Subject: Robot arm for our body-measuring cells

We build measuring cells for car body shops and sell them from a catalogue. We want our own floor-mounted six-axis industrial robot arm for them, with our laser measuring head on its flange. We expect to sell about 1,000 a year.

The arm must carry 60 kg, with the load's centre 150 mm in front of the flange and 180 mm off its axis. Its reach is 2,033 mm from the base axis to the wrist centre. Customers mount up to 35 kg of their own equipment near the elbow. The three large axes should do at least 90°/s and the wrist axes 200°/s. The base must turn a full circle with no dead sector, and the wrist must tilt 100° either way. We need the arm to return to a taught point within 0.1 mm.

With its tool, but without our cabinet, it may weigh 670 kg.

It stands on our steel floor plate. This has three pairs of M20 threads at 120°, 80 mm apart, each pair's middle 350 mm from the centre, and two 16 mm locating pins, each midway between the threads of a pair. The tool face follows ISO 9409-1-100-6-M8. The laser head measures 104 x 76 x 78 mm without its two feet and weighs 0.9 kg; it takes two M6 screws 94 mm apart and two 6 mm pins 60 mm apart. Our cabinet holds the drives, on 400 V three-phase; one motor cable and one data cable lead to the arm.

If power fails, the arm must hold any pose. The three large axes need hard stops that catch full speed with full load. After a motor or gearbox has been changed, a fitter must be able to find each axis's zero again without measuring the whole cell.

This is a middle-priced machine. Cost counts, but a stopped line costs our customers more. Processes and suppliers are yours to choose.

The designer's answer:

**What the shoulder has to hold**

I start with the arm stretched out level, because that pose sizes everything below it. I split the reach into 350 mm from the base axis to the shoulder, 850 mm of link, and a forearm of 820 mm set 145 mm across: 350 + 850 + √(820² + 145²) = 2,033 mm. The flange is 170 mm beyond the wrist centre, so the load's centre lies √(320² + 180²) = 367 mm from it.

At the elbow (A3) the payload asks 60 x 9.81 x 1.20 = 706 N m, a wrist of about 35 kg adds 286 and the customer's equipment 64, together 1,060 N m. At the shoulder (A2) I add up payload 1,207, wrist 578, arm 884, customer's equipment 355 and link 275: about 3,300 N m. The masses in this sum are estimates.

A 24 N m servomotor through a 179:1 cycloidal reducer gives 24 x 179 x 0.85 = 3,650 N m. On these masses that holds the worst pose with nearly 10 % in hand, so I leave out a counterbalance cylinder and its mass. The elbow gets 13 N m and 139:1, or 1,500 N m.

The base axis (A1) carries no weight in torque, only inertia. Payload, wrist, arm, customer's equipment and link come to about 760 kg m², and with the column and the motor's rotor I allow 900. The peak of 5,700 N m brings that to 128°/s in 0.35 s.

Two choices keep A2's margin. The first is the link's material. Cast in aluminium A356 it weighs about 47 kg without the reducer carriers. In iron with the same walls it would weigh 77 kg more and ask some 320 N m more, which leaves under 1 % at A2. The second is the place of the wrist motors. Three motors of 6 kg at the wrist would add 147 N m about the elbow. Behind the elbow they take off about 58. Moving them forward would take more than half of A2's margin, so they stay behind.

The customer's equipment gets four M8 threads on the arm housing's left side, in faced bosses 70 mm apart each way. The link has only two near the elbow, in one line, and they can't keep a bracket from tipping about that line. For an emergency stop I take 10 g: A2's brake slows the folded arm, about 125 kg m², at 9,800 / 125 = 78 rad/s², which is some 60 m/s² at the bosses, 0.76 m from the shoulder in that pose, and gravity adds 10, so 10 g leaves some in hand. The 35 kg then pull with 3,430 N. With their centre 150 mm off the bosses that makes 515 N m, or 3.7 kN on each of two screws, which are tightened to 17. I estimate 80 MPa in the 10 mm wall, about half of what A356 bears after T6. The catalogue gives the 150 mm as a limit.

**Joints without separate bearings**

Each large joint hangs on the main bearings inside its reducer. The reducer's case is screwed to one casting and its carrier to the next. The link therefore stands on one side only, and its hollow carries the hose. At A2, eighteen M16 screws on a 196 mm circle, tightened to 100 kN, grip 18 x 100 x 0.15 x 0.098 = 26 kN m against the motor's peak of 7.4 and the brake's 9.8. At A1 the stretched arm puts more than 4 kN m of tilt on the bearings at rest, so their rating must be settled with the supplier.

Each main motor drives its reducer through a splined pinion. An iron motor flange closes the oil room with a lip seal and an O-ring.

**A full turn and still a hard stop**

I give A1 ±185°. A fixed block can't allow more than a turn, so the stop trails. A dog under the column takes a loose ring on the pedestal along, until the ring's nose meets one of two polyurethane buffers at ±186°. At full speed the axis brings ½ x 900 x 2.23² = 2,240 J, and each buffer takes 2,600 J. Lugs on the link meet buffers of 1,750 J at the shoulder, where I estimate 1,600 J. At the elbow payload and wrist bring ½ x 111 x 2.23² = 276 J, against buffers of 800 J.

**Three drives through one forearm**

The three equal wrist motors give 4 N m each. One lies on the forearm's axis and turns a 12 mm shaft. Belts bring the other two onto tubes round it. The outer tube turns the A4 reducer, 95:1. The inner two shafts pass through that reducer to mitre gears in the fork, and belts under a side cover take them on to the tilt axis. A5 has a strain wave unit of 100:1 and A6 one of 80:1.

At A4 and A5 the payload asks 60 x 9.81 x 0.367 = 216 N m, and the wrist's own weight brings this to about 230 of the 300 rated. A6 needs 60 x 9.81 x 0.18 = 106 of 153 N m.

The A6 unit's crossed roller bearing carries the flange alone. At rest it sees about 150 N m of tilt and is rated for 580. For A6 speed the inner shaft turns at 322 / 6 x 80 = 4,293 rpm. I estimate the first whirl of the nested shafts at 5,200 rpm, which is close. The middle tube is therefore ordered straight to 0.3 mm, and it has 2.2 mm of air all round.

**Materials and processes at 1,000 a year**

The big housings are hollow and curved, with bosses on every side. Welding them from plate would take many seams and stress relief for each arm. Sand casting with cores gives the shape at once, and its patterns pay at this volume. The base is ductile iron, for stiffness where mass costs no torque. Column, link, arm housing, forearm, fork and tilting body are A356, and the T6 treatment is contracted out. In iron the column would weigh 133 kg and the whole arm 745, which is 75 too many. In A356 the column weighs 50 kg. Casting asks for draft, for 3 mm of stock on the large machined faces, and for walls of 13 mm in the column, 14 in the link and 10 in the arm.

The column's softer metal has to pass three sums. The first is stiffness. Taken as a box of 600 x 500 mm with half its section lost to openings, it lets the load sink about 0.06 mm at full stretch, against 0.03 in iron. This sag is the same each time; the give of the reducers' seats isn't in the sum.

The second is the threads. An M12 case screw sits 21 mm deep, would strip at about 70 kN and is tightened to 45. The A1 dog's eight screws sit 31 mm deep and take 60. Together with the other 16 they grip (8 x 60 + 16 x 45) x 0.15 x 0.173 = 31 kN m, as much as A1's buffer brings at its full 135 kN. Between dog and flange only the eight grip, with 12.5 kN m. One 16 mm pin must take the rest, some 107 kN, as the other's slot in the dog runs along the pull. Its bending and seats are still to be worked out, and it may need a thicker pin. A lifting eye's thread would strip at about 60 kN, nine times the weight of the whole arm.

The third is the shoulder stop's seat. Its two M16 screws sit 37 mm deep and hold 2 x 100 x 0.15 = 30 of the buffer's 110 kN by friction. One 16 mm pin takes the other 80. At 20 mm deep it would press with 250 N/mm², where a hole in A356 begins to give, so it goes 30 mm deep and presses with 167.

The short shafts, cartridges and flange are turned; the three long shafts are sawn from tube and bar and machined at their ends. The stop blocks are milled from C45. Drum and connection housing are laser-cut sheet. Motors, reducers, belts, mitre gears, bearings and seals are bought. The laser head stands on a tool body, also cast in A356, which is screwed to the flange.

**Finding zero again**

Each axis has a gauge cartridge. A probe screwed onto it pushes a sprung pin 4 mm, into a 90° notch in the neighbouring link. Dowels clock the main reducers, so a new one goes back at the same angle. The A1 notch is in a post on the base casting that touches no cover, so a knocked cover can't shift the zero.

**Cables**

Both cables plug in behind the drum. The leads run in a 52 mm hose, which lies in a loop round the pedestal, rises through the column's plate, passes through the link and loops over to the arm. At the wrist the tool's lead is a coiled cord. It doesn't follow the full ±350° of A4 and A6; a job that needs those turns needs a dress pack.

**Assembly and service**

The A1 reducer and the dog go under the column, and then the pedestal is screwed on from inside. The A1 motor, the A2 reducer with its motor, the link on the A2 carrier, the arm on the link and the elbow motor follow. The carrier screws are reached through the link's two pockets. Next come forearm, nested shafts, motor plate and fork. The tilting body enters between the cheeks and moves sideways onto its pins. Harness, gauges and covers close the job. Three swivel eyes lift the arm. To change the A1 reducer, the arm must come off the floor, as those screws are reached from below.

**Check against the brief**

- Payload, 60 kg plus 35 kg: not yet shown. A2 needs 3,300 of 3,650 N m, but on estimated masses; with weighed ones it may need a larger motor. The A1 bearings' tilt is to be confirmed. The customer's equipment has four M8 threads on the arm housing, which by the sum above hold 35 kg in an emergency stop.
- Reach: met, 2,033 mm.
- Speed: met by the drives' ratings, 102°/s at the slowest large axis and 245°/s at the slowest wrist axis. The nested shafts' running near their whirl is to be tested.
- Full circle: met, 370°. Wrist tilt: met, ±119°.
- Return within 0.1 mm: to be tested. There are no encoders on the joints' outputs.
- Mass: still open. By links I get 197 + 219 + 75 + 106 + 35 + 5 = 637 kg. With 25 kg allowed for harness, oil and paint, which aren't in this sum, it is 662 of 670. Those three must be weighed before release.
- Floor plate: screws met, 22 mm holes over its three M20 pairs. Pins not shown: both 16 mm holes are round and 606 mm apart, so one must become a slot. Tool face: met, six M8 on 100 mm and a 63 mm bore. Laser head: met, M6 threads 94 mm and pins 60 mm apart. Supply and two cables: met, one power and one data socket.
- Holding without power: met by rating. The A2 brake holds 55 x 179 = 9,800 N m against 3,300, A3's 3,475 against 1,060, A4's 855 and A5's 900 against 230, and A6's 720 against 106. A1 carries no weight.
- Hard stops: to be tested. A1's buffer covers the estimate, A2's has under a tenth in hand, and A3's sum lacks the arm, equipment and fall. All three energies must first be worked out from weighed masses, with the motors still pushing. The stop seats in the aluminium column and arm belong to this test.
- Zero after repair: provided on all six axes; its accuracy is to be tested.
- Volume: the processes suit 1,000 a year. Price: not costed, which must come before release. Stopped line: the hours to exchange each motor and reducer have to be worked out, A1's above all.

There are three more weak spots, all open. A stop on A5's brake alone, with a load of large inertia, may pass the A6 bearing's 580 N m for a moment. The catalogue must therefore limit the load's inertia as well as its weight. The brake's highest torque, with the gearing's friction, and the wrist's stopping way have to be worked out for that limit. A5's own buffers save the castings, but a full-speed hit overloads its reducer, and the wrist is then exchanged. It needs longer, softer buffers, or the buyer must be asked whether that exchange will do. The large castings and the sheet covers still need some edges deburred by hand before paint, which the price must include.

design.py (build123d, millimetres) builds the pieces and their assembly, and ends with product, the parts list, where each made piece names the folder of its shop programs. Its other words: bodies: what moves as one, the first standing still; joins: how the copies of a body hold; joints: a tree, each at 0 in the pose drawn; stops: copies that meet at the end of a range; couples: gears, screws, belts and cables; followers: pushed along until they touch; springs: their two ends; cables: drawn only; order: each copy with the way it comes from, and how far; show: about six seconds of the product at work; stands: false if it is held, hung or bolted down; mounted: what a wall, door or bench holds; pushed: stays until it is moved on; part_of: the larger machine; carries: the load of its use; yearly: how many are made in a year; spec: the ratings, loads, sizes and flows of such a product; drives: what moves each axis; tools: tool points with their payload; tolerances: datums, sizes and fits that matter, by piece. Part 1 of 6:

FILE: design.py
"""Six-axis industrial robot, 60 kg payload, 2,033 mm reach, with a laser measuring head on its flange."""

import math
from bisect import bisect
from collections import namedtuple
from functools import cache
from itertools import accumulate

from build123d import *


# ---- Axes. In every link x points forward, y to the robot's left and z up.
SHOULDER_X, SHOULDER_Z = 350, 815
LINK_LENGTH = 850
FOREARM_Z, FOREARM_LENGTH = 145, 820
FLANGE_X = 170
POSE = {"A1": 23, "A2": -44, "A3": 128, "A4": 48, "A5": -55, "A6": 0}
LIMITS = {"A1": (-185, 185), "A2": (-135, 35), "A3": (-120, 158), "A4": (-350, 350), "A5": (-119, 119), "A6": (-350, 350)}

# ---- Shop standards
FIT, BIG_FIT = 0.04, 0.16  # comes off a spigot in a bored seat, and in a large one, which is milled
PRESS = 0.06
M5, K7 = 0.01, 0.005  # ISO 286 seats: m5 goes onto a shaft under bearings and keyed hubs, K7 comes off a bearing's housing; ball bearings have C3 clearance
SLIDING = 0.02  # play where a bearing or a shaft end floats along its axis
CENTRING = 0.02  # play of the ground spigots that line a main motor up with its reducer
M6, CUP_GRIP = 0.015, 0.03  # hardened dowels, and the drawn cups of needle bearings, are so much larger than their holes
RUBBER_GRIP = 0.2  # seals, caps and grommets are so much larger than their bores
LEAD_IN, EDGE_BREAK = 0.6, 0.5
STOCK = 3  # on cast faces that are machined; small castings and pads have less
DRAFT = 1.5
PITCH = {3: 0.5, 4: 0.7, 5: 0.8, 6: 1, 8: 1.25, 10: 1, 12: 1.75, 14: 1, 16: 2, 20: 1.5}  # M10, M14 and M20 are the fine threads of plugs, gauges and sockets
TAP_DRILL = {3: 2.5, 4: 3.3, 5: 4.2, 6: 5, 8: 6.8, 10: 9, 12: 10.2, 16: 14, 20: 18.5}
CLEARANCE = {3: 3.4, 4: 4.5, 5: 5.5, 6: 6.6, 8: 9, 10: 11, 12: 13.5, 16: 17.5, 20: 22}
CAP_HEAD = {3: (5.5, 2.5), 4: (7, 3), 5: (8.5, 4), 6: (10, 5), 8: (13, 6), 10: (16, 8), 12: (18, 10), 16: (24, 14), 20: (30, 17)}  # ISO 4762: head, key
BUTTON_HEAD = {4: (7.6, 2.2, 2.5), 5: (9.5, 2.75, 3), 6: (10.5, 3.3, 4)}  # ISO 7380: head, height, key
DRILL_POINT = 140
CLINCH_HOLE = 6.4
SHEET, PANEL = 1.9, 3.42
BEND_RADIUS = {SHEET: 2.5, PANEL: 4}
FOAM, JOINT_GAP, GASKET_HOLE = 1.5, 1, 9.8  # a washer, captive in each of its holes, stops a gasket's squeeze at a third
LARGE_WASHER_HOLE, LARGE_WASHER_D, LARGE_WASHER_T = 6.4, 18, 1.6  # ISO 7093
WASHERS = {12: (13, 24, 0, 2.5), 16: (17, 30, 0, 3)}  # ISO 7089, 300 HV
END_WASHER = (5.3, 15, 0, 1.2)  # ISO 7093
KEY_CHAMFER = 0.2
SET_SCREW, PINION_SCREW = 4, 6


def rows_of(names, *rows):
    kind = namedtuple("Sizes", names)
    return [kind(*row) for row in rows]


CLIP_32, CLIP_20, CLIP_12 = rows_of(  # DIN 471
    "groove slot t lug b hole wide gap", (30.3, 1.6, 1.5, 5.2, 3.6, 2.5, 5, 4.7), (19, 1.3, 1.2, 4, 2.6, 2, 4, 3.6), (11.5, 1.1, 1, 3.3, 1.8, 1.7, 3.4, 3.3))
BORE_CLIP_32, BORE_CLIP_28 = rows_of("groove slot t lug b hole gap", (33.7, 1.3, 1.2, 5.4, 3.2, 2.5, 6.6), (29.4, 1.3, 1.2, 4.8, 2.9, 2, 5.4))  # DIN 472
P_CLIP, = rows_of("d w t bend hole hx end", (6, 10, 1.2, 1, 4.4, 11, 16))
# Keys to DIN 6885 on shafts of 11 and 12; to its part 3, the low form, on hollow shafts of 20, 30 and 32
KEY_12, LONG_KEY_12, KEY_20, KEY_30, KEY_32 = KEYS = rows_of("b h length depth hub", (4, 4, 16, 2.5, 1.8), (4, 4, 32, 2.5, 1.8), (6, 4, 16, 2.5, 1.6), (8, 5, 18, 3.1, 2), (10, 6, 18, 3.7, 2.4))
KEY_FOR = {11: KEY_12, 12: KEY_12, 20: KEY_20, 30: KEY_30, 32: KEY_32}
CLOCK_PIN, SHEAR_PIN, DOG_PIN, OUTPUT_PIN = (10, 24), (16, 50), (16, 70), (8, 40)  # dowels of the main reducers, the stops and the A5 output
PIN_SLOT, PIN_CLEAR = 2, 0.5  # a dowel that clocks a piece stands in a slot, which points at what centres it; one that only passes has play

# ---- Zeroing: at these angles the probe pushes each axis's gauge pin into a notch in the other link
ZERO_POSE = {"A1": 20, "A2": -90, "A3": 90, "A4": 0, "A5": 0, "A6": 0}
GAUGE_THREAD, GAUGE_STUD, PROBE_THREAD, GAUGE_BORE, GAUGE_TOP = 10, 10, 14, 4, 26
LONG_REACH, SHORT_REACH, GAUGE_GAP, GAUGE_STROKE = 32, 16, 1.5, 4  # from the cartridge's seat to the pin's tip, on to the notch's face, and into the notch
NOTCH_D, NOTCH_PILOT, NOTCH_DEPTH = 6, 2, 4
GAUGE_SPRING, = rows_of("wire outer coils free fitted", (0.5, 5.6, 9, 22, 17))
E_CLIP, = rows_of("groove slot outside t", (3.2, 0.7, 7, 0.6))  # DIN 6799
BRIDGE_W, BRIDGE_HEEL, BRIDGE_REACH, BRIDGE_TOE, BRIDGE_DOWELS = 28, 8, 41, 10, 18
SHOULDER_ZERO_PIN, WRIST_ZERO_PIN = 56, 34

BIG_CYCLO, ELBOW_CYCLO, WRIST_CYCLO = rows_of(
    "flange thick pcd m screws body depth play ring race disc crank throw pin out_d out_z out_pcd out_m out_screws",
    (376, 24, 346, 12, 24, 310, 50, BIG_FIT, 266, 20, 14, 70, 0.7, 28, 250, 44, 196, 16, 18),
    (356, 20, 322, 12, 24, 280, 36, BIG_FIT, 236, 20, 10, 70, 0.7, 28, 224, 40, 176, 12, 18),
    (175, 21, 158, 6, 12, 140, 45, FIT, 128, 16, 7, 44, 0.45, 12, 112, 28, 80, 8, 12))
OUTPUT_PINS, CAM_RISE = 12, 7
WRIST_CYCLO_GRIP, WRIST_CYCLO_MOUTH, CRANK_TAIL = 14, 52, 10  # the A4 unit has sunk screws, and a hollow crank that stands out behind
WAVE_40, = rows_of("flange thick pcd m body depth cup nose out_d out_z out_pcd", (175, 14, 158, 6, 140, 24, 102, 140, 118, 28, 78))
# A6 has the closed hollow-shaft type of unit, whose large crossed roller bearing carries the tool flange alone.
# Its output is ordered with a longer pilot, and with its threads clear of the flange's centring bore
WAVE_32, = rows_of("flange thick pcd m body depth floor nose out_d out_z out_pcd", (147, 11, 132, 5, 115, 32.5, 2, 115, 97, 25, 78))
HOLLOW_SHAFT, = rows_of("d bore length proud end_d pcd m screws thread", (44, 36, 65.5, 1, 54, 45, 4, 6, 4.5))
WAVE_SCREWS, WAVE_HUB, WAVE_BORE, OUTPUT_PIN_PITCH = 12, 20, 24, 54
RATIO = {"A1": 139, "A2": 179, "A3": 139, "A4": 95, "A5": 100, "A6": 80}
BIG_MOTOR, SHOULDER_MOTOR, ELBOW_MOTOR, WRIST_MOTOR = rows_of(
    "side length cap foot pilot pcd m shaft power_z",
    (180, 268, 50, 16, 180, 215, 12, 32, 200),
    (180, 308, 50, 16, 180, 215, 12, 32, 200),
    (180, 180, 50, 16, 180, 215, 12, 32, 140),
    (108, 168, 24, 11, 95, 115, 8, 22, 100))
MOTOR_SHAFT, MOTOR_KEY, MOTOR_KEY_TOP = 58, 10, 19  # IEC 72 shaft end 32 x 58
PLUG_D, PLUG_LENGTH, PLUG_THREAD = 26, 45, 20
SPLINE_MODULE, SPLINE_TEETH, SPLINE_LENGTH = 2, 25, 20
PINION_LENGTH, PINION_LAND, PINION_NECK, PINION_GAP = 60, 16, 44, 6
SEAL = (60, 80, 8)
PINION_CAP = (40, 7)  # shuts the oil out of the pinion's bore
ADAPTER, ADAPTER_SPIGOT, SEAL_FLOOR, MOTOR_THREAD = 27, 4, 9, 22  # motor flange
CORD, CORD_GROOVE, CORD_DEPTH, CORD_LAND = 2.5, 3.2, 1.9, 2  # its O-ring, squeezed by a quarter

# ---- Base
FOOT_D, FOOT_H, LOBE_R, LOBE_W, LOBE_BLEND = 722, 27, 386, 170, 70
SOLE_RELIEF, DRAIN_D = 590, 6.6
ANCHOR_R, ANCHOR_PITCH, ANCHOR_SEAT, FLOOR_PIN = 350, 80, 14, 16
PEDESTAL_TOP_D, PEDESTAL_FOOT_D, PEDESTAL_WALL, PEDESTAL_DECK = 278, 350, 22, 30
OIL_DRAIN_ANGLE, OIL_PORT_R, OIL_OUTLET_D, OIL_OUTLET_Z = 260, 50, 334, 130  # a tube leads from under the A1 reducer to a plug in the pedestal's wall
DRUM_D, DRUM_Z, DRUM_TOP, DRUM_GAP = 616, 28, 472, 0.2
DRUM_SCREW_Z, DRUM_SCREW_ANGLES = 41, (10, 90, 170)
STRAP_Z, STRAP_H, STRAP_T, STRAP_ARC, STRAP_SCREW = 380, 30, 6.35, 12, 3  # ties each seam; the last two in degrees
DRUM_NOTCH, DRUM_NOTCH_Z = 15, (66, 150)  # degrees in each half: the harness's window
HOUSING_BACK, HOUSING_FRONT, HOUSING_HALF, HOUSING_Z, HOUSING_TOP, HOUSING_LIP = -383, -238, 205, 55, 310, 34
HOUSING_FEET = [(-333, -80), (-333, 80)]
HOOD_SCREWS = [(x, y) for x in (-366, -280) for y in (-183, 183)]
BOX_W, BOX_H, BOX_DEPTH, BOX_WALL, BOX_X, BOX_Z = 172, 206, 62, 5, -320, 160
BOX_FEET = [(x, y) for x in (-45, 55) for y in (-80, 80)]
BOX_CORNERS = [(x, y) for x in (-76, 76) for y in (-93, 93)]
BOX_PORT, BOX_PORT_D = (0, -60), 56
BOX_EARTH, BASE_EARTH = (62, -50), (-256, 55, 50)
POWER_D, SIGNAL_D, EARTH_D = {"A1": 12, "A2": 12, "A3": 11, "A4": 9, "A5": 9, "A6": 9}, 6, 4  # leads
BOARD_W, BOARD_H, BOARD_T, BOARD_Y, BOARD_Z = 130, 100, 1.6, 24, 14
BOARD_HOLES = [(x, y) for x in (-60, 60) for y in (-45, 45)] + [(7, 1)]
BOARD_SOCKETS = {"data": (-46, 42), **{name: (-45 + 15 * k, -36) for k, name in enumerate([*POSE, "tool"])}}  # J1 to J8
SOCKET_Z, DATA_SOCKET_Y = 38, 68
POWER_SOCKET_HOLES, POWER_WINDOW = [(x, y) for x in (-65, 65) for y in (-16, 16)], (112, 35)  # panel cut-out of a size 24 B bulkhead housing
MODULE_PITCH = 14.7
GAUGE_BLOCK, BLOCK_CORNER, GAUGE_BLOCK_AT, POST_AT, POST_D, POST_SLOT = (70, 130, 22), 5, (-346, 105), (-327, 105), 28.6, 32
POST_STUD = (12, 35)
# A1's trailing stop: a dog under the column takes a ring on the pedestal along, until the ring's nose meets a buffer
DRAG_ANGLE, DRAG_SEAT, DRAG_PLAY, DRAG_D, DRAG_Z, DRAG_T, DRAG_NOSE_R, DRAG_NOSE_W, DRAG_LIFT = 135, 276, 0.6, 310, 341, 31, 266, 64, 0.5
DOG_LEAD, DOG_ARC = 19, 130  # degrees: from the dog's middle to the nose's when they touch, and along the dog's foot
DOG_RADII, DOG_H, DOG_FOOT, DOG_GRIP = (158, 194), 76, 48, 35
# Each buffer stands on a post, which a rib carries and a shelf ties to the pedestal and to the other post
DRAG_BUFFER_R, BRACKET_RADII, BRACKET_TOP, SHELF_ARC, SHELF_WAIST, SHELF_Z = 230, (200, 293), 392, 132, 160, (285, 310)
BRACKET_RIB, BRACKET_RIB_ARC, BRACKET_T = [(135, 190), (160, 190), (290, 285), (290, 310), (215, 335), (135, 335)], 122, 44
OVERRUN = 1  # degrees from the end of an axis's range to its buffer
SMALL_BUFFER, ARM_BUFFER, SHOULDER_BUFFER, COLUMN_BUFFER = rows_of("d h m stud", (50, 20, 8, 10), (50, 50, 8, 10), (63, 75, 8, 10), (70, 90, 12, 16))

# ---- Column: rows are z, back, front, right, left, fullness, place of the widest line
A1_SEAT, PLATE_D, PLATE_Z, PLATE_TOP, COLUMN_WALL = 450, 692, 481, 493, 13
COLUMN_ROWS = [(486, -264, 285, -266, 266, 2.1, 0.48), (555, -250, 340, -260, 264, 2.25, 0.42), (640, -150, 450, -240, 258, 2.7, 0.3),
               (730, -52, 533, -202, 252, 3, 0.28), (815, 42, 553, -168, 238, 3.2, 0.33), (900, 132, 534, -152, 214, 3.4, 0.42),
               (956, 200, 496, -146, 184, 3.4, 0.5), (996, 257, 442, -138, 150, 3.2, 0.5), (1012, 301, 399, -124, 118, 3, 0.5), (1017, 330, 370, -108, 92, 2.6, 0.5)]
WINDOW_D, WINDOW_Z, WINDOW_EDGE = 270, (528, 940), 8
MOTOR_BAY_D, MOTOR_BAY_X, A2_SEAT = 292, 328, -100
SEAT_RING = 42  # depth of metal behind a reducer's seat
SIDE_EYES, SIDE_EYE_Z, TOP_EYE, TOP_EYE_Z = [(-65, -240), (-65, 240)], 660, (335, 62), 1014
EYE_THREAD, EYE_SHANK, EYE_FOOT, EYE_HOLE, EYE_D = 12, 18, 30, 30, 50
SIDE_PAD, SIDE_PAD_PITCH = (112, -252, 628), 62
SPARE_THREADS = [(-12, 590), (-12, 642)]
SPARE_SEAT, SPARE_SEAT_D = -234, 14  # the upper right one starts on a spot face, as the wall slopes there
EXIT_BACK, EXIT_FRONT, EXIT_HALF, EXIT_TOP = -324, -250, 110, 568
EXIT_SCREWS = [(-260, -88), (-260, 88)]
BRANCH_PORT, BRANCH_PORT_D = (160, 672), 46
SHOULDER_STOP_ANGLE, SHOULDER_STOP_R, SHOULDER_STOP_PITCH, SHEAR_PINS = 246, 225, 98, [(12, -22), (12, 22)]
SHOULDER_BUFFER_R, SHOULDER_SPREAD, SHOULDER_BUFFER_Z = (204, 186), (26, -27), 71  # lower and upper buffer; the second in degrees, from the stop's middle to their faces
STOP_FOOT, STOP_HEIGHT, STOP_CHIN, STOP_RECESS = (60, 140, 23), 104, 40, (178, 86)
HOSE_D, HOLDER_W, HOLDER_AXIS, HOLDER_FOOT, HOLDER_PITCH = 52, 28, 38, 15, 80
RIM_HOLDER, LOOP_HOLDER, FLOOR_HOLDER = (-80, 319, 499), (90, 253, 468), (138, 242, 62)  # angle, radius, z of the pad

# ---- Link
LINK_FACE, LINK_WALL, LINK_EDGE, LINK_CROWN = -156, 14, 12, 1000
LINK_FOOT_R, LINK_HEAD_R = 143, 135
LINK_FLANK = [(140, 129), (260, 117), (440, 103), (620, 95), (715, 103)]
LINK_BACK = [(-175, -266), (0, -308), (120, -352), (260, -392), (440, -407), (630, -399), (740, -378), (850, -338), (1010, -274)]
POCKETS = [((0, 126), (72, 78)), ((850, 119), (795, 76))]  # x and radius of each pocket's two ends
POCKET_FLOOR, POCKET_DEPTH, POCKET_EDGE = -172, 270, 5
LINK_HOLDERS = [(126, -270), (738, -290)]
LINK_PADS = [(246, -389), (667, -399)]
COLLAR_R, COLLAR_FACE = 180, -171
LOWER_LUG, UPPER_LUG = rows_of("r face arc", (232, -200, 18), (206, -188, 11))
COLLAR_ANGLES = (SHOULDER_STOP_ANGLE - 360 + SHOULDER_SPREAD[0] + LIMITS["A2"][1] + OVERRUN, SHOULDER_STOP_ANGLE + SHOULDER_SPREAD[1] + LIMITS["A2"][0] - OVERRUN)
STOP_RIB, STOP_RIB_FACE, A3_GAUGE_R = (188, 252), -109, 200  # from the elbow

# ---- Arm: rows are x, belly, top, left, right, fullness, place of the widest line
A3_SEAT, ARM_BACK, ARM_FRONT, ARM_WALL, MOTOR_PLATE = -88, -220, 245, 10, 15
ARM_ROWS = [(-223, -44, 221, -86, 70, 7, 0.5), (-150, -66, 218, -82, 70, 6, 0.5), (-60, -112, 216, -74, 72, 5, 0.5), (40, -138, 218, -72, 76, 4, 0.5),
            (135, -105, 224, -78, 82, 3, 0.55), (205, -5, 231, -85, 85, 2.4, 0.58), (248, 56, 234, -89, 89, 2, 0.5)]
BULGE_ROWS = [(-223, 12, 167, -172, 20, 7, 0.5), (-165, 16, 165, -169, 20, 6, 0.5), (-130, 55, 160, -125, 20, 4, 0.5), (-100, 105, 155, -60, 20, 3, 0.5)]
ARM_BELT, SIDE_MOTOR_ANGLE = 125, -26
WRIST_MOTORS = [(0, -ARM_BELT), (ARM_BELT * math.cos(math.radians(SIDE_MOTOR_ANGLE)), ARM_BELT * math.sin(math.radians(SIDE_MOTOR_ANGLE))), (0, 0)]  # A4, A5, A6
PLATE_OUTLINE = [(-74, -193), (90, -193), (90, -136), (176, -136), (176, 26), (90, 26), (90, 82), (-74, 82)]
PLATE_CORNER = 14
PLATE_SCREWS = [(-60.5, -150), (-60.5, -62), (-60.5, 35), (0, 65), (68, 52), (135, 9), (135, -120), (68, -166)]
PLATE_DOWELS = [(30, 65), (56, -177)]
MOTOR_TRAVEL, PULLEY_WAY = 4, 76  # the two belted motors slide in slots, to take their belts and tension them
NUT_PLATE, NUT_POCKET = (26, 18, 7.94), (18.6, 8.5)  # their nuts are plates that bridge the slots
BELT_ROOM_R, BELT_ROOM_WAIST, BELT_ROOM_END, REAR_BEARING_X = 48, (44, -71), -168, -152
BELT_PORT, BULGE_PORT, BELT_PORT_D, ARM_EAR = (-178, 161), (-191, 166, 92), 40, (-196, 0, 222)
ELBOW_STOP_ANGLE, ELBOW_STOP_R, ELBOW_STOP, ELBOW_STOP_PITCH, ELBOW_BUFFER_Z = 19, 215, (50, 108, 62), 46, 36
ARM_HOLDER = (190, 236)
EQUIPMENT, EQUIPMENT_SPOTS = (168, 100, 115), [(x, y) for x in (-35, 35) for y in (-35, 35)]  # bosses for the customer's own equipment

# ---- Forearm and wrist
A4_SEAT, FOREARM_WALL, FOREARM_FLANGE, FOREARM_PCD, FOREARM_SPIGOT = 495, 8, 14, 156, 128
FOREARM_SKIN = [(136, 263), (130, 300), (136, 360), (158, 430), (175, 472)]  # diameter, x
FOREARM_WEB = (427, 437)  # holds the seal behind the A4 reducer
B6001, B6004, B6005, B6032, B6201, B6805, B6816 = (12, 28, 8), (20, 42, 12), (25, 47, 12), (32, 58, 13), (12, 32, 10), (25, 37, 7), (80, 100, 10)
HK1210, HK1216 = (12, 16, 10), (12, 18, 16)  # drawn cup needle bearings
# Each seal runs on a hardened and ground track, which it reaches over a cone; the keyed ends that pass through it are thinner than its lip
WRIST_SEALS, SEAL_CONE = {size[0]: size for size in ((12, 16, 3), (18, 32, 7), (22, 28, 4), (25, 40, 7), (40, 52, 7))}, 3
JOURNAL_D, JOURNAL_COLLAR, JOURNAL_SOCKET, JOURNAL_DEPTH, JOURNAL_WEB = B6032[0] + M5, 37, 28, 22, 3
JOURNAL_BORE, JOURNAL_CONE = 22, 6  # the cone leads from the A4 tube's bore into the journal's
# The A4 tube's bore leaves the A5 tube room to bend and whirl; the A5 tube is ordered straight to 0.3 over its length
A4_TUBE, A5_TUBE, A5_JOURNAL = (JOURNAL_SOCKET + PRESS, 25), (20.6, 17.6), (B6004[0] + M5, 13)  # outside, bore
A5_TUBE_ENDS, A5_SPIGOT, A5_PRESS, A5_NOSE = (-98, 440), 30, 0.04, 14
ROD_D, ROD_END, ROD_COLLAR, CLAMP_GAP = B6001[0] + M5, 11 + M5, 15, 0.2
A4_PULLEY_X, A5_PULLEY_X, PLUG_IN, END_PLAY, ROTOR_NOSE = -196, -218, 28, 2, 12
NECK_D, NECK_T, NECK_PCD, NECK_ANGLES = 170, 22, 148, (60, 80, 100, 120, 240, 260, 280, 300)
NECK_X = A4_SEAT + WRIST_CYCLO.out_z - FOREARM_LENGTH
FORK_BACK, FORK_FLANGE, FORK_NOSE = NECK_X + NECK_T, 15, -102
HEAD_FLAT, HEAD_FLAT_Z = (22, 150), 56  # a step across the flange seats each row of the fork's screws
A5_CROSS, A6_CROSS = -225, -150
ROOT_ROWS = [(-268, -82, 66, -52, 52, 4, 0.5), (-200, -82, 66, -52, 52, 4.5, 0.5), (-135, -82, 70, -51, 51, 4.5, 0.5), (-112, -80, 66, -43, 43, 4, 0.5), (-104, -78, 58, -32, 32, 4, 0.5)]
CHEEK_ROWS = [(-215, 30, 58, -36, 36, 4, 0.5), (-160, 38, 78, -58, 58, 4, 0.5), (-118, 66, 104, -69, 69, 4.5, 0.5), (-85, 87, 113, -75, 75, 5, 0.5),
              (0, 87, 113, -86, 86, 5, 0.5), (45, 87, 113, -73, 73, 5, 0.5), (72, 87, 113, -47, 47, 5, 0.5), (85, 88, 112, -12, 12, 4, 0.5)]
LEFT_PAD, LEFT_FACE, RIGHT_CHEEK, RIGHT_FACE = 84, 114, -76, -89
COVER_ENDS, COVER_DEPTH, COVER_WALL = ((0, 84), (-210, 62)), 53, 5
COVER_SCREWS = [(73, 0), *((x, s * z) for x, z in ((10, 72), (-85, 64), (-188, 53), (-238, 43)) for s in (1, -1))]
GEAR_PORT_X, GEAR_PORT_Y, GEAR_PORT_D, GEAR_CAP_W = -212, 68, 50, 10
MITRE_MODULE, MITRE_TEETH, MITRE_FACE, MITRE_FRONT, MITRE_BACK, MITRE_HUB, SHIM = 2, 25, 10, 19, 40, 38, 2
CARTRIDGE_D, CARTRIDGE_SEAT, CARTRIDGE_FLANGE, CARTRIDGE_T, CARTRIDGE_PCD, LIP = 56, 80, 74, 5, 65.5, 2
INPUT_SETBACK, INPUT_FLANGE = 7, 4  # the A6 input's cartridge is so much shorter, to clear the input hub's flange and screws
INNER_PULLEY, OUTER_PULLEY, PULLEY_HUB = 91, 112, (50, 32)
FORK_FILLS, FORK_DRAIN, TILT_PLUG, FOREARM_PLUG = [(-205, -30), (-170, -22)], (-180, 0, -50.5), (-15, 50), (445, 80)
BELT_PITCH, BELT_W, PULLEY_W, ARM_PULLEY_TEETH, WRIST_PULLEY_TEETH = 5, 15, 20, 40, 30  # HTD 5M
A5_SEAT, TILT_SIDE, A6_SEAT, TRUNNION_PCD = LEFT_PAD - WAVE_40.out_z, 62, 125, 66
IDLER_X, IDLER_Z, IDLER_THROW, IDLER_FOOT, STANDOFF_D = -52, 36.6, 7, 28, 18
WRIST_BUFFER_R, LEAD_CLIP = 122, (-228, 0, 50.5)
BUFFER_LUG, = rows_of("x d foot top dome pad wall", (-141, 52, 42, 82, 17, 58, 10))  # carries an A5 buffer on a sloping pad, which is sunk into the fork's root
FLANGE_D, FLANGE_PCD, FLANGE_BORE, FLANGE_BORE_DEPTH, FLANGE_PIN = 125, 100, 63, 6, 8  # ISO 9409-1-100-6-M8
FLANGE_RELIEF, FLANGE_RELIEF_DEPTH = 50, 3  # in its back, over the end of the A6 reducer's hollow shaft

# ---- Measuring tool
TOOL_ROWS = [(167, -78, 78, -94, 94, 8, 0.5), (240, -76, 76, -88, 88, 8, 0.5), (312, -72, 72, -80, 80, 6, 0.5), (343, -64, 64, -64, 64, 2.2, 0.5)]
TOOL_FRONT, TOOL_WALL, TOOL_FLOOR, TOOL_MOUTH, NOSE_D, NOSE_LENGTH = 340, 7, 14, 118, 124, 34
NOSE_LOCK_WALL, NOSE_LOCK_SEAT = 5, 7  # the nose's set screw starts on a spot face
LASER, LASER_X, LASER_Z, LASER_PITCH, LASER_DOWELS = (104, 76, 78), 268, 93, 94, 60


# ================================================================ Faces, patterns and features
def top(x=0, y=0, z=0):
    return Plane((x, y, z), (1, 0, 0), (0, 0, 1))


def under(x=0, y=0, z=0):
    return Plane((x, y, z), (1, 0, 0), (0, 0, -1))


def left(x=0, y=0, z=0):
    return Plane((x, y, z), (1, 0, 0), (0, 1, 0))


def right(x=0, y=0, z=0):
    return Plane((x, y, z), (1, 0, 0), (0, -1, 0))


def front(x=0, y=0, z=0):
    return Plane((x, y, z), (0, 1, 0), (1, 0, 0))


def rear(x=0, y=0, z=0):
    return Plane((x, y, z), (0, 1, 0), (-1, 0, 0))


def polar(r, angle):
    return r * math.cos(math.radians(angle)), r * math.sin(math.radians(angle))


def circle_of(pcd, count, start=0):
    return [polar(pcd / 2, start + 360 * k / count) for k in range(count)]


def pair(pitch, angle=0):
    return circle_of(pitch, 2, angle)


def flipped(spots):
    """The same pattern, seen from the mating face."""
    return [(x, -y) for x, y in spots]


def turned(profile, plane=Plane.XY):
    """A solid of revolution about the plane's normal, from (diameter, height) corners."""
    return Solid.revolve(plane * Face(Wire.make_polygon([(d / 2, 0, z) for d, z in profile])), 360, Axis(plane.origin, plane.z_dir))


def ring(bore, outside, low, high, plane=Plane.XY):
    return turned([(bore, low), (outside, low), (outside, high), (bore, high)], plane)


def boss(d, depth, plane, proud=STOCK):
    """A cast boss with draft, which stands proud of its machined face."""
    return turned([(0, -depth), (d + 0.06 * depth, -depth), (d, proud), (0, proud)], plane)


def egg(first, second, inset=0):
    """Two circles (x, radius) on the x axis and their tangents."""
    (x0, r0), (x1, r1) = sorted((x, r - inset) for x, r in (first, second))
    sin = (r0 - r1) / (x1 - x0)
    cos = math.sqrt(1 - sin * sin)
    a, b, c, d = (x0 + r0 * sin, -r0 * cos), (x1 + r1 * sin, -r1 * cos), (x1 + r1 * sin, r1 * cos), (x0 + r0 * sin, r0 * cos)
    return Face(Wire([Edge.make_line(a, b), Edge.make_three_point_arc(b, (x1 + r1, 0), c), Edge.make_line(c, d), Edge.make_three_point_arc(d, (x0 - r0, 0), a)]))


# A machined feature on a face, whose normal points out of the metal.
#   face: a flat, d across (or d = (length, width)), cleared to depth above it; rough is the opening in its middle
#   spot: a counterbore or spot face, cleared to depth above its floor
#   seat: a bore with a lead-in; rough is the hole that it starts from
#   spigot: an outside diameter with a lead-in; rough is the diameter that is cleared round it
#   groove: for an O-ring, d across its middle; rough is its width
#   slot: d wide with round ends, whose centres are rough apart along the face's x
#   window: d = (length, width) right through a wall; rough is the radius of its corners
#   recess: a circlip's groove in a bore, d across; rough is the bore
#   notch: a 90 degree cone for a gauge pin, d across
#   dowel: a blind hole that is reamed right down to the drill's point
#   drill, ream, tap: holes; thru if they come out
Cut = namedtuple("Cut", "kind face d depth spots rough thru", defaults=(((0, 0),), 0, False))


def pilot_depth(cut):
    return cut.depth + (3 * PITCH[cut.d] if cut.kind == "tap" else 1)


def pilot_d(cut):
    return TAP_DRILL[cut.d] if cut.kind == "tap" else cut.d - (0.2 if cut.d < 13 else 0.5)


def cutter(cut):
    d, depth = cut.d, cut.depth
    if cut.kind == "window":
        outline = Face(Wire.make_rect(*d))
        return Solid.extrude(outline.fillet_2d(cut.rough, outline.vertices()), (0, 0, -depth))
    if isinstance(d, tuple):
        return Solid.make_box(*d, depth, Plane((-d[0] / 2, -d[1] / 2, 0)))
    if cut.kind in ("face", "spot"):
        return ring(0, d, 0, depth)
    if cut.kind == "seat":
        return turned([(0, 0), (d + 2 * LEAD_IN, 0), (d, -LEAD_IN), (d, -depth), (0, -depth)])
    if cut.kind == "spigot":
        return turned([(d - 2 * LEAD_IN, 0), (cut.rough, 0), (cut.rough, -depth), (d, -depth), (d, -LEAD_IN)])
    if cut.kind == "groove":
        return ring(d - cut.rough, d + cut.rough, -depth, 0)
    if cut.kind == "slot":
        return Solid.extrude(egg((-cut.rough / 2, d / 2), (cut.rough / 2, d / 2)), (0, 0, -depth))
    if cut.kind == "notch":
        return turned([(0, 0), (d, 0), (NOTCH_PILOT, (NOTCH_PILOT - d) / 2), (NOTCH_PILOT, -depth), (0, -depth - 0.6)])
    if cut.kind == "dowel":
        return turned([(0, 0), (d, 0), (d, -depth), (pilot_d(cut), -depth), (0, -depth - 0.3 * pilot_d(cut))])
    if cut.kind in ("drill", "recess") or cut.thru:
        return ring(0, d, -depth, 0)
    core, deep = pilot_d(cut), pilot_depth(cut)
    return turned([(0, 0), (d, 0), (d, -depth), (core, -depth), (core, -deep), (0, -deep - core / 2 / math.tan(math.radians(DRILL_POINT / 2)))])


def places(cut, lift=0, frame=Location()):
    return [frame * cut.face.location * Pos(x, y, lift) for x, y in cut.spots]


def machine(cuts):
    """Takes the listed features off the part that is being built."""
    for cut in cuts.values():
        add([place * cutter(cut) for place in places(cut)], mode=Mode.SUBTRACT)


def rims(part, cut):
    """The outlines of the part's faces that lie in the plane of a machined face."""
    return [face.outer_wire() for face in part.faces().filter_by(cut.face) if cut.face.contains(face.center(), 0.001)]


def break_edges(part, *cuts):
    """Chamfers the rims of machined faces on a casting that is too large to tumble."""
    chamfer([edge for cut in cuts for wire in rims(part, cut) for edge in wire.edges()], EDGE_BREAK)


def section(s, u0, u1, v0, v1, n, crest):
    """A casting's outline at s: u0 to u1 along the parting, v0 and v1 to either side, with draft. n: 2 an ellipse, 6 nearly square."""
    edges, widest = [], u0 + crest * (u1 - u0)
    for high in (v1, v0):
        lean, fine = 0.03 * abs(high), []
        for k in range(401):
            across, rise = math.cos(k * math.pi / 400), math.sin(k * math.pi / 400) ** (2 / n) if 0 < k < 400 else 0
            reach = u1 - widest - lean * rise if across > 0 else u0 - widest + lean * rise
            fine.append(complex(widest + reach * abs(across) ** (2 / n), high * rise))
        run = [0, *accumulate(abs(b - a) for a, b in zip(fine, fine[1:]))]
        marks = [(bisect(run, t := run[-1] * k / 16) - 1, t) for k in range(1, 16)]
        points = [fine[0], *(fine[i] + (fine[i + 1] - fine[i]) * (t - run[i]) / (run[i + 1] - run[i]) for i, t in marks), fine[-1]]
        ways = [Vector(-lean, way * high, 0).normalized() * (run[-1] / 16) for way in (1, -1)]
        edges.append(Edge.make_spline([Vector(p.real, p.imag, s) for p in points], ways, parameters=list(range(17)), scale=False))
    return Wire(edges)


def flow(rows, plane, wall=0, count=18):
    """A smooth body along the plane's normal through rows of section sizes; with wall, the room inside it."""
    if wall:
        near = [(rows[max(k - 1, 0)], rows[min(k + 1, len(rows) - 1)]) for k in range(len(rows))]
        rows = [(r[0], *(r[i] + wall * math.hypot(1, (b[i] - a[i]) / (b[0] - a[0])) * (1 if i % 2 else -1) for i in range(1, 5)), *r[5:]) for r, (a, b) in zip(rows, near)]
    steps = [math.hypot(b[0] - a[0], max(abs(v - u) for u, v in zip(a[1:5], b[1:5]))) for a, b in zip(rows, rows[1:])]
    rates = [[(v - u) / h for u, v in zip(a, b)] for a, b, h in zip(rows, rows[1:], steps)]
    slopes = [rates[0], *([2 * p * q / (p + q) if p * q > 0 else 0 for p, q in zip(a, b)] for a, b in zip(rates, rates[1:])), rates[-1]]
    wires = []
    for i in range(count):
        s, k = i * sum(steps) / (count - 1), 0
        while k < len(steps) - 1 and s > steps[k]:
            s, k = s - steps[k], k + 1
        t, h = s / steps[k], steps[k]
        row = [(1 + 2 * t) * (1 - t) ** 2 * a + t * (1 - t) ** 2 * h * p + t * t * (3 - 2 * t) * b + t * t * (t - 1) * h * q
               for a, b, p, q in zip(rows[k], rows[k + 1], slopes[k], slopes[k + 1])]
        wires.append(plane * section(*row))
    return Solid.make_loft(wires)


def flank(module, teeth, backlash, tip=1, root=1.25):
    """One flank of a 20 degree involute tooth: (radius, angle from the tooth's middle), from root to tip."""
    pitch = module * teeth / 2
    base = pitch * math.cos(math.radians(20))

    def unwound(r):
        a = math.acos(min(base / r, 1))
        return math.tan(a) - a

    radii = [pitch + module * h for h in (-root, -0.6, 0, 0.5, tip)]
    return [(r, math.degrees((math.pi * module / 2 - backlash) / (2 * pitch) + unwound(pitch) - unwound(r))) for r in radii]


def spline_outline(backlash, tip=1, root=1.25):
    side = flank(SPLINE_MODULE, SPLINE_TEETH, backlash, tip, root)
    tooth = [(r, -a) for r, a in side] + side[::-1]
    return Face(Wire.make_polygon([polar(r, a + 360 * k / SPLINE_TEETH) for k in range(SPLINE_TEETH) for r, a in tooth]))


def keyed_bore(d, low, high):
    """Bores the hub that is being built, with a keyway toward +x."""
    add(ring(0, d, low, high), mode=Mode.SUBTRACT)
    size = KEY_FOR[round(d)]
    add(Solid.make_box(d / 2 + size.hub, size.b, high - low, Plane((0, -size.b / 2, low))), mode=Mode.SUBTRACT)


def zero_notch(face):
    return Cut("notch", face, NOTCH_D, NOTCH_DEPTH)


def bridge_seat(face):
    """The screw and the dowels of a gauge bridge, which reaches along the face's x."""
    return dict(bridge=Cut("tap", face, 6, 10), bridge_dowels=Cut("dowel", face, 4, 6, pair(BRIDGE_DOWELS, 90)))


def oil_port(name, face, wall, spots=((0, 0),)):
    return {f"{name}_seat": Cut("spot", face, 16, 5, spots), name: Cut("tap", face, 10, wall, spots, thru=True)}


def cyclo_levels(size):
    """In a cycloidal reducer: the back of the case, the two discs, and the carrier's front plate."""
    back = -size.depth
    return back, (back + 28, back + 30 + size.disc), back + 32 + 2 * size.disc


def case_pin(size):
    """Clocks a main reducer's case; it stands between two of the screws."""
    return [polar(size.pcd / 2 - 3, 10.5 * 360 / size.screws)]


def pin_slot(face, d, depth, spot, toward=(0, 0), thru=False):
    return Cut("slot", Plane(face.location * Plane(spot, Vector(spot) - toward, (0, 0, 1)).location), d + FIT, depth, rough=PIN_SLOT, thru=thru)


def hole_and_slot(face, d, depth, spots, thru=False):
    """For a pair of dowels: the first centres the piece, the second clocks it."""
    return dict(pin_hole=Cut("ream", face, d, depth, spots[:1], thru=thru), pin_slot=pin_slot(face, d, depth, spots[1], spots[0], thru))


def carrier_pin(size, face, kind="ream"):
    return Cut(kind, face, CLOCK_PIN[0], CLOCK_PIN[1] / 2 + 1, [(size.out_pcd / 2 - 19, 0)])


def holder_pad(angle, radius, z, side=top):
    """Where a hose holder stands, for a hose that runs round A1; its screws lie along the plane's x."""
    return Plane(Rot(0, 0, angle) * side(radius, 0, z).location)


# ================================================================ Base
PEDESTAL_Z = A1_SEAT - BIG_CYCLO.out_z
ANCHORS = [tuple(Vector(ANCHOR_R, s * ANCHOR_PITCH / 2).rotate(Axis.Z, a))[:2] for a in (0, 120, 240) for s in (1, -1)]
BASE_CUTS = dict(
    drains=Cut("drill", top(z=FOOT_H), DRAIN_D, FOOT_H, circle_of(520, 6, 40)),
    sole=Cut("face", under(), 2 * LOBE_R + 30, 4, rough=SOLE_RELIEF - 20),
    deck=Cut("face", top(z=PEDESTAL_Z + 3), PEDESTAL_TOP_D + 8, 4, rough=120),
    pilot=Cut("seat", top(z=PEDESTAL_Z + 3), BIG_CYCLO.out_d, 3, rough=120),
    back_face=Cut("face", under(z=PEDESTAL_Z - PEDESTAL_DECK + 2), BIG_CYCLO.out_pcd + 28, 3, rough=120),
    carrier=Cut("drill", top(z=PEDESTAL_Z), CLEARANCE[16], PEDESTAL_DECK, circle_of(BIG_CYCLO.out_pcd, BIG_CYCLO.out_screws, 10)),
    carrier_pin=carrier_pin(BIG_CYCLO, top(z=PEDESTAL_Z), "dowel"),
    drag_seat=Cut("spigot", top(z=PEDESTAL_Z + 3), DRAG_SEAT - DRAG_PLAY, PEDESTAL_Z + 3 - DRAG_Z, rough=DRAG_SEAT + 20),
    floor_pins=Cut("ream", top(z=FOOT_H), FLOOR_PIN, FOOT_H, circle_of(2 * ANCHOR_R, 3)[1:], thru=True),
    post_pad=Cut("face", top(*POST_AT, HOUSING_Z), 38, 4),
    post=Cut("tap", top(*POST_AT, HOUSING_Z), POST_STUD[0], POST_STUD[1] / 2 + 4),
    rim=Cut("spigot", top(z=HOUSING_Z), DRUM_D - 2 * SHEET, HOUSING_Z - DRUM_Z, rough=DRUM_D + 12),
    anchor_seats=Cut("spot", top(z=ANCHOR_SEAT), 42, 16, ANCHORS),
    anchors=Cut("drill", top(z=ANCHOR_SEAT), CLEARANCE[20], ANCHOR_SEAT, ANCHORS),
    housing_pads=Cut("face", top(z=HOUSING_Z), 36, 4, HOUSING_FEET),
    housing=Cut("tap", top(z=HOUSING_Z), 8, 17, HOUSING_FEET),
    earth_pad=Cut("face", top(*BASE_EARTH), 28, 4),
    earth=Cut("tap", top(*BASE_EARTH), 5, 10),
    holder_pads=Cut("face", holder_pad(*FLOOR_HOLDER), 34, 4, pair(HOLDER_PITCH)),
    holder=Cut("tap", holder_pad(*FLOOR_HOLDER), 6, 12, pair(HOLDER_PITCH)))
DRAG_SWING = LIMITS["A1"][1] + OVERRUN - 180 + DOG_LEAD
DRAG_BUFFERS = {f"buffer_{s}": Cut("tap", Plane(Rot(0, 0, DRAG_ANGLE + s * DRAG_SWING) * side(DRAG_BUFFER_R, s * (DRAG_NOSE_W / 2 + COLUMN_BUFFER.h), DRAG_Z + DRAG_T / 2).location),
                                   COLUMN_BUFFER.m, COLUMN_BUFFER.stud + 4) for s, side in ((1, right), (-1, left))}


def fan(arc, apex=0):
    """Corners of a wedge that opens toward +x, to beyond the drum."""
    return [(apex, 0), *((apex + x, y) for x, y in (polar(2 * DRUM_D, k * arc / 2) for k in (-1, 0, 1)))]


def buffer_brackets():
    """The posts, ribs and shelf of the trailing stop"""
    (inner, outer), (low, high), behind = BRACKET_RADII, SHELF_Z, DRAG_NOSE_W / 2 + COLUMN_BUFFER.h
    plan, corner = top(z=low).rotated((0, 0, DRAG_ANGLE)), DRAG_SWING + math.degrees(math.asin(behind / outer))
    with BuildPart() as brackets:
        with BuildSketch(plan):
            Circle(outer)
            Circle(inner, mode=Mode.SUBTRACT)
            Polygon(*fan(SHELF_ARC), align=None, mode=Mode.INTERSECT)
            Polygon(*fan(2 * DRAG_SWING, -behind / math.sin(math.radians(DRAG_SWING))), align=None, mode=Mode.SUBTRACT)
        extrude(amount=BRACKET_TOP - low)
        with BuildSketch(plan):
            Polygon((0, 0), polar(outer, -SHELF_ARC / 2), polar(outer, -corner), (SHELF_WAIST, 0), polar(outer, corner), polar(outer, SHELF_ARC / 2), align=None)
        extrude(amount=high - low)
        with BuildSketch(*[Plane.XZ.rotated((0, 0, DRAG_ANGLE + s * BRACKET_RIB_ARC / 2)) for s in (1, -1)]):
            Polygon(*BRACKET_RIB, align=None)
        extrude(amount=BRACKET_T / 2, both=True)
    return brackets.part


@cache
def base_casting():
    with BuildPart() as ribs:
        with BuildSketch(top(z=20)):
            with PolarLocations(215, 6):
                Rectangle(170, 18)
        extrude(amount=160, taper=DRAFT)
        add(turned([(0, 20), (596, 20), (596, 44), (410, 58), (296, 174), (0, 174)]), mode=Mode.INTERSECT)
    with BuildPart() as base:
        with BuildSketch(top(z=-STOCK)) as foot:
            Circle(FOOT_D / 2)
            with PolarLocations(0, 3):
                Polygon((300, -185), (LOBE_R, -LOBE_W / 2), (LOBE_R, LOBE_W / 2), (300, 185), align=None)
            fillet(foot.vertices(), LOBE_BLEND)
        extrude(amount=FOOT_H + STOCK, taper=3)
        fillet(base.faces().sort_by(Axis.Z)[-1].edges(), 4)
        add(turned([(0, 20), (PEDESTAL_FOOT_D + 40, 20), (PEDESTAL_FOOT_D, 42), (PEDESTAL_TOP_D, PEDESTAL_Z + 3 + STOCK), (0, PEDESTAL_Z + 3 + STOCK)]))
        add(turned([(DRUM_D - 30, 20), (DRUM_D + 4, 20), (DRUM_D + 2, 53), (DRUM_D - 28, 53)]))
        add(ribs.part)
        add([boss(28, 36, Plane(p)) for p in places(BASE_CUTS["housing"])] + [boss(28, 42, Plane(p)) for p in places(BASE_CUTS["holder"])])
        add(boss(18, 30, BASE_CUTS["earth"].face))
        add(boss(30, 36, BASE_CUTS["post"].face))
        add(buffer_brackets())
    return base.part


def base_core():
    deck, inside = PEDESTAL_Z - PEDESTAL_DECK, 2 * PEDESTAL_WALL
    return turned([(0, -45), (SOLE_RELIEF - 4, -45), (SOLE_RELIEF, -STOCK), (SOLE_RELIEF - 20, 6), (PEDESTAL_FOOT_D, 6), (PEDESTAL_FOOT_D - inside, 36), (PEDESTAL_TOP_D + 8 - inside, deck - 8),
                   (PEDESTAL_TOP_D - 8 - inside, deck), (134, deck), (128, PEDESTAL_Z + 45), (0, PEDESTAL_Z + 45)])

def make_base_frame():
    with BuildPart() as base:
        add(base_casting())
        add(base_core(), mode=Mode.SUBTRACT)
        machine(BASE_CUTS | DRUM_THREADS | DRAG_BUFFERS | DRAG_KEEPERS | {"oil_outlet": OIL_OUTLET})
        break_edges(base.part, BASE_CUTS["sole"])
    return base.part


def drum_wall(angle, d=DRUM_D, z=DRUM_SCREW_Z):
    return Plane(Rot(0, 0, angle) * front(d / 2, 0, z).location)


DRUM_THREADS = {f"drum_{a + half}": Cut("tap", drum_wall(half + a, DRUM_D - 2 * SHEET), 6, 14, thru=True) for half in (0, 180) for a in DRUM_SCREW_ANGLES}
DRUM_HOLES = [(a, DRUM_SCREW_Z) for a in DRUM_SCREW_ANGLES] + [(a, STRAP_Z) for a in (STRAP_SCREW, 180 - STRAP_SCREW)]
STRAP_THREADS = {side: Cut("tap", drum_wall(side * STRAP_SCREW, DRUM_D - 2 * SHEET, STRAP_Z), 6, STRAP_T + 0.1, thru=True) for side in (1, -1)}
DRAG_KEEPERS = {f"keeper_{a}": Cut("tap", drum_wall(a, DRAG_SEAT - DRAG_PLAY, DRAG_Z + DRAG_T + DRAG_LIFT + CAP_HEAD[6][0] / 2), 6, 14) for a in (15, 135, 255)}
OIL_OUTLET = Cut("tap", drum_wall(OIL_DRAIN_ANGLE, OIL_OUTLET_D, OIL_OUTLET_Z), 10, PEDESTAL_WALL + 3, thru=True)
DRAG_BORE = Cut("seat", top(z=DRAG_T), DRAG_SEAT, DRAG_T, rough=DRAG_SEAT - 6, thru=True)
DRAG_HOLES = Cut("drill", top(z=DRAG_T), CLEARANCE[5], DRAG_T, circle_of(DRAG_D - 13, 3))  # hold the ring down while it is bored
DOG_SCREWS, DOG_PINS = ([polar(BIG_CYCLO.pcd / 2, k * 360 / BIG_CYCLO.screws) for k in steps] for steps in ((-4, -3, -2, -1, 1, 2, 3, 4), (-1.5, 1.5)))
DOG_TURN, DOG_PIN_DEPTH = 180 - DRAG_ANGLE, (DOG_PIN[1] - BIG_CYCLO.thick) / 2  # the pins pass through the reducer's flange into the column
DOG_APEX = DRAG_NOSE_W / 2 / math.sin(math.radians(DOG_LEAD))
DOG_CUTS = dict(
    pocket=Cut("spot", under(BIG_CYCLO.pcd / 2, 0, 13), 20, 13),  # over a case screw's head
    heads=Cut("spot", top(z=DOG_GRIP), 20, DOG_H - DOG_GRIP, DOG_SCREWS),
    screws=Cut("drill", top(z=DOG_GRIP), CLEARANCE[12], DOG_GRIP, DOG_SCREWS),
    **hole_and_slot(under(), DOG_PIN[0], DOG_PIN_DEPTH + 1, flipped(DOG_PINS)))  # blind, so that no pin drops out


def make_drag_ring():
    with BuildPart() as drag:
        with BuildSketch() as plan:
            Circle(DRAG_D / 2)
            Rectangle(DRAG_NOSE_R, DRAG_NOSE_W, align=(Align.MIN, Align.CENTER))
            fillet(plan.vertices().filter_by(lambda corner: corner.X > 0), 3)
        extrude(amount=DRAG_T)
        machine(dict(bore=DRAG_BORE, holes=DRAG_HOLES))
    return drag.part


def make_stop_dog():
    """A tooth on a long foot; its flanks lie flat on the ring's nose."""
    with BuildPart() as dog:
        with BuildSketch() as foot:
            Circle(DOG_RADII[1])
            Circle(DOG_RADII[0], mode=Mode.SUBTRACT)
            Polygon(*fan(DOG_ARC), align=None, mode=Mode.INTERSECT)
            fillet(foot.vertices().filter_by(lambda corner: abs(corner.Y) > 1), 3)
        extrude(amount=DOG_FOOT)
        with BuildSketch():
            add(foot.sketch)
            Polygon(*fan(2 * DOG_LEAD, DOG_APEX), align=None, mode=Mode.INTERSECT)
        extrude(amount=DOG_H)
        machine(DOG_CUTS)
    return dog.part


def drum_half(notch):
    with BuildPart() as drum:
        with BuildSketch(Plane.XZ.rotated((0, 0, DRUM_GAP))):
            with Locations((DRUM_D / 2, DRUM_Z)):
                Rectangle(SHEET, DRUM_TOP - DRUM_Z, align=(Align.MAX, Align.MIN))
        revolve(axis=Axis.Z, revolution_arc=180 - 2 * DRUM_GAP)
        with Locations(*[drum_wall(a, z=z) for a, z in DRUM_HOLES]):
            Hole(CLEARANCE[6] / 2, 2 * SHEET)
        with BuildSketch(Plane.XZ.rotated((0, 0, notch))):
            with Locations((DRUM_D / 2, DRUM_NOTCH_Z[0])):
                Rectangle(4 * SHEET, DRUM_NOTCH_Z[1] - DRUM_NOTCH_Z[0], align=(Align.CENTER, Align.MIN))
        revolve(axis=Axis.Z, revolution_arc=DRUM_NOTCH, mode=Mode.SUBTRACT)
    return drum.part


def make_left_drum_half():
    return drum_half(180 - DRUM_NOTCH)


def make_right_drum_half():
    return drum_half(0)


def make_seam_strap():
    with BuildPart() as strap:
        with BuildSketch(Plane.XZ.rotated((0, 0, -STRAP_ARC / 2))):
            with Locations((DRUM_D / 2 - SHEET, STRAP_Z)):
                Rectangle(STRAP_T, STRAP_H, align=(Align.MAX, Align.CENTER))
        revolve(axis=Axis.Z, revolution_arc=STRAP_ARC)
        machine(STRAP_THREADS)
    return strap.part


def folded(plane, corners, thickness=PANEL):
    """The section of a bent sheet, from the corners of its middle line."""
    with BuildSketch(plane) as strip:
        with BuildLine():
            FilletPolyline(*corners, radius=BEND_RADIUS[thickness] + thickness / 2)
        trace(line_width=thickness)
    return strip.sketch


HOUSING_SIDE_HOLES = [(BOX_X + x, BOX_Z + y, CLINCH_HOLE) for x, y in BOX_FEET] + [(BOX_X + BOX_PORT[0], BOX_Z + BOX_PORT[1], BOX_PORT_D)]
GAUGE_BLOCK_SCREWS = [(-10, -45), (-10, 45)]
HOOD_NUTS = [(GAUGE_BLOCK_AT[0] + x, GAUGE_BLOCK_AT[1] + y) for x, y in GAUGE_BLOCK_SCREWS]


def post_slot():
    """Clears the gauge post, which stands on the base frame and touches no cover."""
    return top(*POST_AT) * egg((0, POST_SLOT / 2), (80, POST_SLOT / 2))


def make_connection_housing():
    side, lip, low, high = HOUSING_HALF - PANEL / 2, HOUSING_HALF - HOUSING_LIP, HOUSING_Z + PANEL / 2, HOUSING_TOP - PANEL / 2
    channel = folded(front(HOUSING_BACK), [(-lip, high), (-side, high), (-side, low), (side, low), (side, high), (lip, high)])
    with BuildPart() as housing:
        extrude(channel, HOUSING_FRONT - HOUSING_BACK, dir=(1, 0, 0))
        add([ring(0, DRUM_D + 2, 0, DRUM_TOP), Solid.extrude(post_slot(), (0, 0, DRUM_TOP))], mode=Mode.SUBTRACT)
        with Locations(*[(x, y, low) for x, y in HOUSING_FEET]):
            Hole(CLEARANCE[8] / 2, PANEL)
        with Locations(*[(x, y, high) for x, y in HOOD_SCREWS]):
            Hole(CLINCH_HOLE / 2, PANEL)
        for x, z, d in HOUSING_SIDE_HOLES:
            with Locations(left(x, 0, z)):
                Hole(d / 2)
    return housing.part


def make_connection_hood():
    back, high = HOUSING_BACK - BEND_RADIUS[PANEL] - PANEL / 2, HOUSING_TOP + PANEL / 2
    angle = folded(right(), [(back, HOUSING_Z), (back, high), (HOUSING_FRONT, high)])
    with BuildPart() as hood:
        extrude(angle, HOUSING_HALF - 0.5, both=True)
        add([ring(0, DRUM_D + 2, 0, DRUM_TOP), Solid.extrude(post_slot(), (0, 0, DRUM_TOP))], mode=Mode.SUBTRACT)
        for spots, d in ((HOOD_SCREWS, CLEARANCE[6]), (HOOD_NUTS, CLINCH_HOLE)):
            with Locations(*[(x, y, high) for x, y in spots]):
                Hole(d / 2, PANEL)
    return hood.part


BOX_CUTS = dict(
    back=Cut("face", under(), (BOX_W + 6, BOX_H + 6), 3),
    rim=Cut("face", top(z=BOX_DEPTH), (BOX_W + 6, BOX_H + 6), 3),
    seats=Cut("spot", top(z=BOX_WALL - 1), 12, 3, BOX_FEET),
    feet=Cut("drill", top(z=BOX_WALL - 1), CLEARANCE[5], BOX_WALL - 1, BOX_FEET),
    lid=Cut("tap", top(z=BOX_DEPTH), 5, 10, BOX_CORNERS),
    end=Cut("face", rear(-BOX_W / 2 + 2, 0, BOX_DEPTH / 2), (BOX_H + 10, BOX_DEPTH + 10), 4))
SOCKET_FACE = rear(-BOX_W / 2 + 2, 0, SOCKET_Z)
RESOLVER_BOX_CUTS = BOX_CUTS | dict(
    port=Cut("seat", under(), BOX_PORT_D, BOX_WALL + 1, flipped([BOX_PORT])),
    posts=Cut("spot", top(0, BOARD_Y, BOARD_Z), 12, 4, BOARD_HOLES),
    board=Cut("tap", top(0, BOARD_Y, BOARD_Z), 3, 8, BOARD_HOLES),
    socket=Cut("tap", SOCKET_FACE, PLUG_THREAD, 9, [(DATA_SOCKET_Y, 0)], thru=True))
POWER_BOX_CUTS = BOX_CUTS | dict(
    port=Cut("seat", under(), BOX_PORT_D, BOX_WALL + 1, [BOX_PORT]),
    earth_pad=Cut("spot", top(*BOX_EARTH, BOARD_Z), 18, 4),
    earth=Cut("tap", top(*BOX_EARTH, BOARD_Z), 5, 9.5),
    leads=Cut("window", SOCKET_FACE, POWER_WINDOW, 9, rough=5),
    socket=Cut("tap", SOCKET_FACE, 4, 9, POWER_SOCKET_HOLES, thru=True))


def box_mouth(z):
    with BuildSketch(top(1.5, 0, z)) as mouth:
        Rectangle(BOX_W - 2 * BOX_WALL - 3, BOX_H - 36)
        Rectangle(BOX_W - 40, BOX_H - 2 * BOX_WALL)
        fillet(mouth.vertices(), 5)
    return mouth.sketch
